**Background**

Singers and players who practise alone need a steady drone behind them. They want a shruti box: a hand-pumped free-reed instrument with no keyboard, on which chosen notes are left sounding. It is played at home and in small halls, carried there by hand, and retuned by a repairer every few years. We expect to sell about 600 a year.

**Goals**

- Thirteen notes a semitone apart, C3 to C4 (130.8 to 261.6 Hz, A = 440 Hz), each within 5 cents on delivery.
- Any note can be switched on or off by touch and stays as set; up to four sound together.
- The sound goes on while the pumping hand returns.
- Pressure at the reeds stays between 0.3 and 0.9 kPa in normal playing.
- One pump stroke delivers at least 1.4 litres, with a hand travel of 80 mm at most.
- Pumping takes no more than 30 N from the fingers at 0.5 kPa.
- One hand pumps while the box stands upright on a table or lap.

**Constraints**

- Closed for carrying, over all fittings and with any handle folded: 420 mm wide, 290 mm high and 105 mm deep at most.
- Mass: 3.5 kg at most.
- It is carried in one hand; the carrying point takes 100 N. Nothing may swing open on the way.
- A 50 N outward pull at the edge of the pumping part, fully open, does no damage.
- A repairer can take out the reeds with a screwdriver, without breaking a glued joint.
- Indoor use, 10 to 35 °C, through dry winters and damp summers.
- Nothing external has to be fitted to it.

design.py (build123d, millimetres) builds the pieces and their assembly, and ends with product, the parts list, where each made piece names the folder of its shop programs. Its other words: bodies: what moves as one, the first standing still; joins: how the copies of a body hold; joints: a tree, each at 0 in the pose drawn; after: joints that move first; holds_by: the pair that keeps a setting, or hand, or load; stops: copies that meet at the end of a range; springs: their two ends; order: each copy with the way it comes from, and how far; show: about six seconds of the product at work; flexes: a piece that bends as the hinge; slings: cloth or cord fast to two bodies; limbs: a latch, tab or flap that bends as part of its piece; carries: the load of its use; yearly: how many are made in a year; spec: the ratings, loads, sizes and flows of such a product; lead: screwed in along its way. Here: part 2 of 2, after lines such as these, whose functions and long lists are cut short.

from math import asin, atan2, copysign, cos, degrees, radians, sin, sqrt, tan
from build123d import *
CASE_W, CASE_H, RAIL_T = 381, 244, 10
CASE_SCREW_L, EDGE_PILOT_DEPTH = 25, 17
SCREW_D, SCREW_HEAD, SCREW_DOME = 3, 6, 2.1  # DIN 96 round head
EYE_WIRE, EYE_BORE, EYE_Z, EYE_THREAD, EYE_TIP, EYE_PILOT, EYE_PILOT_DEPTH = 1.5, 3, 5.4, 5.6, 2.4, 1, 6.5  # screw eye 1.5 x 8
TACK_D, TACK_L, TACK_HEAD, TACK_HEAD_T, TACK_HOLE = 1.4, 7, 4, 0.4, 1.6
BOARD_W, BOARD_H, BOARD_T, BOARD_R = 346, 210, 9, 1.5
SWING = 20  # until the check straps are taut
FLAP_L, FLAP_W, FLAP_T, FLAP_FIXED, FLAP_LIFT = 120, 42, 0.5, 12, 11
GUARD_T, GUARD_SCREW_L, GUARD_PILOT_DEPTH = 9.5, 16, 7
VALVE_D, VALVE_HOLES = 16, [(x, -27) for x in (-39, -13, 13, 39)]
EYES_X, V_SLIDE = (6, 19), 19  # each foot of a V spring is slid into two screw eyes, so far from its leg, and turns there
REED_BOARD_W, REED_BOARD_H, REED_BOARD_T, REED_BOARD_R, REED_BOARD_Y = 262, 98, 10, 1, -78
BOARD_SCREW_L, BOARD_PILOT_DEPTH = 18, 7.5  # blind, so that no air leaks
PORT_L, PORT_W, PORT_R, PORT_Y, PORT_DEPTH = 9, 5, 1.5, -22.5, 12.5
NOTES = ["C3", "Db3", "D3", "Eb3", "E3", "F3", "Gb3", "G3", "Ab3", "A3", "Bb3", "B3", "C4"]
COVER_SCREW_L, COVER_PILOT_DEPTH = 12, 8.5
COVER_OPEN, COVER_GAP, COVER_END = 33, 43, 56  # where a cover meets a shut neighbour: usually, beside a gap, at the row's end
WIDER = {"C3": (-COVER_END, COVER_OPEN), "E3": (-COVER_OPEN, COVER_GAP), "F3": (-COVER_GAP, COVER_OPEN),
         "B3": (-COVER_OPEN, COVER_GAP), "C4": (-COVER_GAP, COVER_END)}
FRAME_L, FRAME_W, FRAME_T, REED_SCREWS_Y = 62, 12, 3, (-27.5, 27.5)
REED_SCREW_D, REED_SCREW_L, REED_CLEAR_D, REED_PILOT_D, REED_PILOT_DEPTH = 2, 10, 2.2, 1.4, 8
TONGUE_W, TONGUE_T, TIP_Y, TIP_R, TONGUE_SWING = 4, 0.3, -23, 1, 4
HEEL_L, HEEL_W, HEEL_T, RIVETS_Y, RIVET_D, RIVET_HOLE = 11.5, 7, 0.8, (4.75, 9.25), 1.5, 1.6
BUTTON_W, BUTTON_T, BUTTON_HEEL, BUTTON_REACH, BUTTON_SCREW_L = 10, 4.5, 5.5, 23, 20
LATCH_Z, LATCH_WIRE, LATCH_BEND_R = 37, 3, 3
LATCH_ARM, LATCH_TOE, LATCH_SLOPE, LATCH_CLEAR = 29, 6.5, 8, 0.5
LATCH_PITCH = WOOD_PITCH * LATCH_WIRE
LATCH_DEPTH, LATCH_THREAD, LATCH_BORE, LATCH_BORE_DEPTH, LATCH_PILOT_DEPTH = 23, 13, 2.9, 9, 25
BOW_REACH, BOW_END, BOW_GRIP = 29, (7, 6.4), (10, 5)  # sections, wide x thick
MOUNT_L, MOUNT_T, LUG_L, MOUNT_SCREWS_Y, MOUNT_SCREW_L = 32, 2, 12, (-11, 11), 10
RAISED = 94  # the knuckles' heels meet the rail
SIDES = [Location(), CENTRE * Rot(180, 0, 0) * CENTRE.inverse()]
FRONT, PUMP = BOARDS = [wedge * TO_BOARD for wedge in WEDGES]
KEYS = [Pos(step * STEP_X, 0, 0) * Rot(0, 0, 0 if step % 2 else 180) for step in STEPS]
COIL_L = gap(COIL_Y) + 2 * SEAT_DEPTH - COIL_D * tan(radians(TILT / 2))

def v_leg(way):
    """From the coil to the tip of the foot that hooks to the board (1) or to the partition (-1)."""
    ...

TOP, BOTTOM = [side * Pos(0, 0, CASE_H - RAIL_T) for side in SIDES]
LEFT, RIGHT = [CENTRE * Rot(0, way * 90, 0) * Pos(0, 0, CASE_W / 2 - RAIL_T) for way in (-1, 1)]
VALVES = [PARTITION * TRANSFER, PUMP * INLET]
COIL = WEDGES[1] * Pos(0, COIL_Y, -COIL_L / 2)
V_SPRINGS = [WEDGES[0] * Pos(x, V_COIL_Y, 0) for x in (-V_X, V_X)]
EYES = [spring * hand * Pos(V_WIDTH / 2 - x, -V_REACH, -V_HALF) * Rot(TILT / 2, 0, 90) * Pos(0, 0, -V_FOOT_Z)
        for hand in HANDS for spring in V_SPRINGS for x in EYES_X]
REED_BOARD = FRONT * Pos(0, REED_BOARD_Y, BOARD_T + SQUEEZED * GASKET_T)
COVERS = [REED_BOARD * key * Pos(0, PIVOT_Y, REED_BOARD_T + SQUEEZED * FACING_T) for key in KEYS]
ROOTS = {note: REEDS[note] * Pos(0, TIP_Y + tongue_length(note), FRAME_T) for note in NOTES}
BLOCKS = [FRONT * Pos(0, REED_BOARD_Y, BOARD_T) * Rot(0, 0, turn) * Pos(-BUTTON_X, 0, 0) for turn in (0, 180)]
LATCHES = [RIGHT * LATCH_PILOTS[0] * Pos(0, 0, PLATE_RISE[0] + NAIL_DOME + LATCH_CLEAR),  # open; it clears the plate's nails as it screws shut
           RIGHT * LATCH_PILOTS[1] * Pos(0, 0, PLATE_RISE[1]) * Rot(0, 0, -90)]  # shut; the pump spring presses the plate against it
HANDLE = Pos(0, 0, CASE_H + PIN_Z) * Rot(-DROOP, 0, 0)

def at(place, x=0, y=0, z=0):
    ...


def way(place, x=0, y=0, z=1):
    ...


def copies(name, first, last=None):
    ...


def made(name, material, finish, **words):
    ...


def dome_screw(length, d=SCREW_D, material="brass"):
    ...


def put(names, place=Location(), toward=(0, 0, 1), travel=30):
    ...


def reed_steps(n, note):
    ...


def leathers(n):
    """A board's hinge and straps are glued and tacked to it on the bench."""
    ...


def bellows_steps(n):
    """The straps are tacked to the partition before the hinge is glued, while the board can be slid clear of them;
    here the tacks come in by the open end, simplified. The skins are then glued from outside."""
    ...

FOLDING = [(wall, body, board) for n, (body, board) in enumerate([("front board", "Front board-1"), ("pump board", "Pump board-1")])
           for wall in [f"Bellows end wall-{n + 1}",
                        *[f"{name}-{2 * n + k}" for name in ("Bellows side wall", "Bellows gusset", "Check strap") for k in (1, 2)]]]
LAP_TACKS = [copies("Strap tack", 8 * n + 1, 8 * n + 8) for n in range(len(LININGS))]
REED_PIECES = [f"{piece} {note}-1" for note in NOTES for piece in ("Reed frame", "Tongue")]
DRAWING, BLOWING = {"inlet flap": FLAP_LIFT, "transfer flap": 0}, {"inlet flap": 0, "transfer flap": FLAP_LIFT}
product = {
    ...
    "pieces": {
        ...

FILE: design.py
        **{name: entry for note in NOTES for name, entry in {
            **made(f"Reed frame {note}", "brass C360", "brass"), **made(f"Tongue {note}", "brass C260", "brass", flexible=True)}.items()},
        **made("Button block", "walnut", "#96602e walnut"), **made("Turn button", "maple", "#e2a450 maple"),
        **made("Handle", "brass CC754S", "brass"), **made("Handle mount", "brass CC754S", "brass"),
        "Case screw": dome_screw(CASE_SCREW_L), "Board screw": dome_screw(BOARD_SCREW_L), "Cover screw": dome_screw(COVER_SCREW_L),

        "Button screw": dome_screw(BUTTON_SCREW_L), "Mount screw": dome_screw(MOUNT_SCREW_L),
        "Reed screw": dome_screw(REED_SCREW_L, REED_SCREW_D, "stainless steel"),
        "Bottom screw": {"bought": f"WOOD {SCREW_D}x{CASE_SCREW_L}"}, "Guard screw": {"bought": f"WOOD {SCREW_D}x{GUARD_SCREW_L}"},
        "Spring washer": {"bought": "curved spring washer DIN 137 A, 3.2 x 6 x 0.4, free height 1", "material": "stainless steel",
                          "finish": "stainless steel", "grams": 0.06},
        "Rivet": {"bought": f"RIVET {RIVET_D}x{FRAME_T + HEEL_T}", "finish": "copper"},
        "Latch": {"bought": f"brass screw hook {LATCH_WIRE} x {LATCH_DEPTH}, cranked arm {LATCH_ARM}, DIN 7998 wood thread",
                  "material": "brass", "finish": "brass",
                  "threads": [{"male": True, "d": LATCH_WIRE, "pitch": -LATCH_PITCH,
                               "from": [0, 0, -LATCH_DEPTH], "to": [0, 0, LATCH_THREAD - LATCH_DEPTH]}]},
        **{name: {"bought": f"nail {TACK_D} x {TACK_L}, flat head {TACK_HEAD}, steel (upholstery tack)",
                  "material": "steel", "finish": "steel", "grams": 0.11} for name in ("Strap tack", "Hinge tack")},
        "Nail": {"bought": "brass nail 1.2 x 6, round head 2.4", "material": "brass", "finish": "brass", "grams": 0.07},
        "Screw eye": {"bought": "screw eye 1.5 x 8, eye 3, wood thread, zinc plated steel", "material": "zinc steel", "finish": "zinc steel", "grams": 0.3,
                      "threads": [{"male": True, "d": EYE_WIRE, "pitch": -0.68, "from": [0, 0, -EYE_THREAD], "to": [0, 0, 0]}]},
    },
    "bodies": {
        "case": ["Partition-1"],
        "front board": ["Front board-1", *copies("Corner plate", 2), *copies("Nail", 6), *copies("Screw eye", 5, 8), "Reed board-1", "Gasket-1",
                        *copies("Board screw", 10), *copies("Cover screw", 13), *copies("Reed gasket", 13), *REED_PIECES, *copies("Rivet", 26), *copies("Reed screw", 26),
                        *copies("Button block", 2), *copies("Button screw", 2), *copies("Spring washer", 15),
                        *LAP_TACKS[1], *copies("Hinge tack", 6)],
        "pump board": ["Pump board-1", *copies("Corner plate", 3, 4), "Inlet plate-1", *copies("Nail", 7, 16),
                       "Flap-2", "Flap guard-2", *copies("Guard screw", 3, 4), *LAP_TACKS[3], *copies("Hinge tack", 7, 12)],
        **{f"cover {note}": [f"Cover-{n}", f"Cover facing-{n}"] for n, note in enumerate(NOTES, 1)},
        "left button": ["Turn button-1"], "right button": ["Turn button-2"],
        "front latch": ["Latch-1"], "rear latch": ["Latch-2"], "handle": ["Handle-1"],
    },
    "joins": [
        *[[long, side, "glue"] for long in ("Top rail-1", "Bottom rail-1") for side in ("Left rail-1", "Right rail-1")],
        *[[piece, "Partition-1", "glue"] for piece in copies("Hinge batten", 2) + copies("Rest block", 2)],
        *[[f"Hinge strip-{n}", wood, "glue"] for n, board in ((1, "Front board-1"), (2, "Pump board-1"))
          for wood in (f"Hinge batten-{n}", "Partition-1", board)],
        *[[wall, wood, "glue"] for wall, _, board in FOLDING for wood in ("Partition-1", board)],
        *[[f"Bellows gusset-{n}", wall, "glue"] for n in (1, 2, 3, 4)
          for wall in (f"Bellows side wall-{n}", f"Bellows end wall-{(n + 1) // 2}")],
        *[[f"Hinge gusset-{n}", skin, "glue"] for n in (1, 2, 3, 4) for skin in (f"Bellows side wall-{n}", f"Hinge strip-{(n + 1) // 2}")],
        *[[f"Bellows side wall-{n}", f"Hinge strip-{(n + 1) // 2}", "glue"] for n in (1, 2, 3, 4)],
        *[[f"Side rib-{n + 1}", f"Bellows side wall-{n // 4 + 1}", "glue"] for n in range(16)],
        *[[f"End rib-{n + 1}", f"Bellows end wall-{n // 4 + 1}", "glue"] for n in range(8)],
        *[[facing, cover, "glue"] for facing, cover in zip(copies("Cover facing", 13), copies("Cover", 13))],
        *[[block, "Front board-1", "glue"] for block in copies("Button block", 2)],
        ["Gasket-1", "Reed board-1", "glue"],
        # The nails are driven into undersize pilots
        *[[nail, "Front board-1", "press"] for nail in copies("Nail", 6)],
        *[[nail, "Pump board-1", "press"] for nail in copies("Nail", 7, 16)],
    ],
    "joints": [
        {"name": "reservoir", "type": "hinge", "on": "case", "moves": "front board", "at": at(FRONT), "axis": [-1, 0, 0], "range": [0, SWING],
         "flexes": "Hinge strip-1"},
        {"name": "pump", "type": "hinge", "on": "case", "moves": "pump board", "at": at(PUMP), "axis": [-1, 0, 0], "range": [0, SWING],
         "flexes": "Hinge strip-2", "after": {"rear latch": 90}},
        *[{"name": f"cover {note}", "type": "hinge", "on": "front board", "moves": f"cover {note}", "at": at(place), "axis": way(place),
           "range": WIDER.get(note, (-COVER_OPEN, COVER_OPEN)), "holds_by": [f"Spring washer-{n}", f"Cover-{n}"]}
          for n, (note, place) in enumerate(zip(NOTES, COVERS), 1)],
        *[{"name": name, "type": "hinge", "on": "front board", "moves": name, "at": at(place), "axis": way(place),
           "holds_by": [f"Spring washer-{13 + n}", f"Turn button-{n}"]}
          for n, (name, place) in enumerate(zip(("left button", "right button"), BLOCKS), 1)],
        # A latch has no stop and can be screwed right out; its range is the quarter turn that works it
        *[{"name": name, "type": "screw", "on": "case", "moves": name, "at": at(place), "axis": way(place), "pitch": LATCH_PITCH, "range": turn,
           "holds_by": [f"Latch-{n}", "Right rail-1"]}
          for n, (name, place, turn) in enumerate(zip(("front latch", "rear latch"), LATCHES, ([-90, 0], [0, 90])), 1)],
        {"name": "handle", "type": "hinge", "on": "case", "moves": "handle", "at": at(HANDLE), "axis": [1, 0, 0], "range": [0, RAISED],
         "holds_by": "hand"},
    ],
    "stops": [
        {"joint": "reservoir", "at": 0, "between": ["Front board-1", "Rest block-1"]},
        {"joint": "pump", "at": 0, "between": ["Pump board-1", "Rest block-2"]},
        {"joint": "handle", "at": 0, "between": ["Handle-1", "Top rail-1"]},
        {"joint": "handle", "at": RAISED, "between": ["Handle-1", "Top rail-1"]},
    ],

    "limbs": [
        *[{"name": name, "of": f"Flap-{n}", "box": [[-FLAP_L, -FLAP_W - 1, -1], [FLAP_L, -FLAP_FIXED, 2]],
           "at": at(VALVES[n - 1], 0, -FLAP_FIXED, FLAP_T / 2), "axis": way(VALVES[n - 1], -1, 0, 0), "range": [0, FLAP_LIFT]}
          for n, name in enumerate(("transfer flap", "inlet flap"), 1)],
        *[{"name": f"tongue {note}", "of": f"Tongue {note}-1", "box": [[-HEEL_W, -FRAME_L, -1], [HEEL_W, -0.1, 2]],
           "at": at(ROOTS[note]), "axis": way(ROOTS[note], -1, 0, 0), "range": [-TONGUE_SWING, TONGUE_SWING]} for note in NOTES],
    ],
    "slings": [[wall, "case", body] for wall, body, _ in FOLDING],  # the ribbed walls bend at their creases only
    "springs": [
        {"copy": "Pump spring-1", "from": ["case", at(COIL)], "to": ["pump board", at(COIL, z=COIL_L)]},
        *[{"copy": f"Reservoir spring-{n}", "from": ["case", at(place, *v_leg(-1)[1])], "to": ["front board", at(place, *v_leg(1)[1])]}
          for n, place in enumerate(V_SPRINGS, 1)],
    ],

    "order": [
        {"put": ["Bottom rail-1"]}, put(["Left rail-1", "Right rail-1"]), put("Top rail-1"),
        {"group": "bellows", "steps": [
            {"put": ["Partition-1"]},
            put("Flap-1", VALVES[0]), put("Flap guard-1", VALVES[0]), put(copies("Guard screw", 2), VALVES[0]),
            put(["Hinge batten-1", "Rest block-1"], FRONT), put(["Hinge batten-2", "Rest block-2"], PUMP),
            put("Pump spring-1", SIDES[1], (0, -1, 0)), put(copies("Screw eye", 4), EYES[0]),
            {"put": copies("Reservoir spring", 2), "path": [[V_SLIDE, 0, 0], way(FRONT, z=40)]},
            {"group": "pump", "steps": [
                {"put": ["Pump board-1"]},
                put("Flap-2", VALVES[1]), put("Flap guard-2", VALVES[1]), put(copies("Guard screw", 3, 4), VALVES[1]),
                put([*copies("Corner plate", 3, 4), "Inlet plate-1"], PUMP), put(copies("Nail", 7, 16), PUMP), *leathers(1)]},
            put("@pump", PUMP),
            {"group": "front", "steps": [
                {"put": ["Front board-1"]},
                put(copies("Corner plate", 2), FRONT), put(copies("Nail", 6), FRONT), put(copies("Screw eye", 5, 8), EYES[4]), *leathers(0)]},
            {"put": ["@front"], "path": [[V_SLIDE, 0, 0], way(FRONT, z=40)]},
            *bellows_steps(0), *bellows_steps(1)]},
        put("@bellows", toward=(0, -1, 0), travel=90),
        put(copies("Case screw", 2)), put("Case screw-3", LEFT), put("Case screw-4", RIGHT), put(copies("Bottom screw", 2), BOTTOM),
        {"group": "reeds", "steps": [
            {"put": ["Reed board-1"]},
            *[step for n, note in enumerate(NOTES) for step in reed_steps(n, note)],
            put(copies("Reed screw", 26), FRONT, (0, 0, -1)), put("Gasket-1", FRONT, (0, 0, -1)),
            put(copies("Cover facing", 13), FRONT), put(copies("Cover", 13), FRONT),
            put(copies("Spring washer", 13), FRONT), put(copies("Cover screw", 13), FRONT)]},
        put("@reeds", FRONT), put(copies("Board screw", 10), FRONT),
        put(copies("Button block", 2), FRONT), put(copies("Turn button", 2), FRONT),
        put(copies("Spring washer", 14, 15), FRONT), put(copies("Button screw", 2), FRONT),
        *[{**put(f"Latch-{n}", place), "lead": LATCH_PITCH, "at": at(place)} for n, place in enumerate(LATCHES, 1)],
        {"group": "handle", "steps": [{"put": ["Handle-1"]}, put("Handle mount-1", toward=(-1, 0, 0)), put("Handle mount-2", toward=(1, 0, 0))]},
        put("@handle"), put(copies("Mount screw", 4)),
    ],
    "show": [
        {"move": {"rear latch": 90, "cover C3": -COVER_OPEN, "cover G3": -COVER_OPEN, "cover C4": COVER_OPEN}, "seconds": 1},
        {"move": {"pump": SWING, **DRAWING}, "seconds": 1},
        {"move": {"pump": 0, "reservoir": 0.8 * SWING, **BLOWING}, "seconds": 1},
        {"move": {"pump": SWING, "reservoir": 0.4 * SWING, **DRAWING}, "seconds": 1},
        {"move": {"pump": 0, "reservoir": SWING, **BLOWING}, "seconds": 1},
        {"move": {"reservoir": 0, "transfer flap": 0}, "seconds": 1.5},
    ],
    "carries": [{"on": ["Top rail-1"], "newtons": 100}],  # the player leans a hand on it
    "spec": {
        "size": [CASE_W, None, None],
        "loads": [{"on": "Handle-1", "newtons": 100, "way": way(HANDLE, 0, 1, 0), "at": at(HANDLE, y=BOW_REACH)}],  # carried by hand
        "flows": [{"of": "air", "bar": 0.009, "in": at(VALVES[1], *VALVE_HOLES[0], -BOARD_T + 1),
                   "out": at(REED_BOARD * KEYS[0], 0, PORT_Y, REED_BOARD_T - 1), "bore": 3,
                   "open": {"inlet flap": FLAP_LIFT, "transfer flap": FLAP_LIFT, "tongue C3": TONGUE_SWING, "cover C3": -COVER_OPEN},
                   "shut": {"cover C3": 0}}],
    },
}
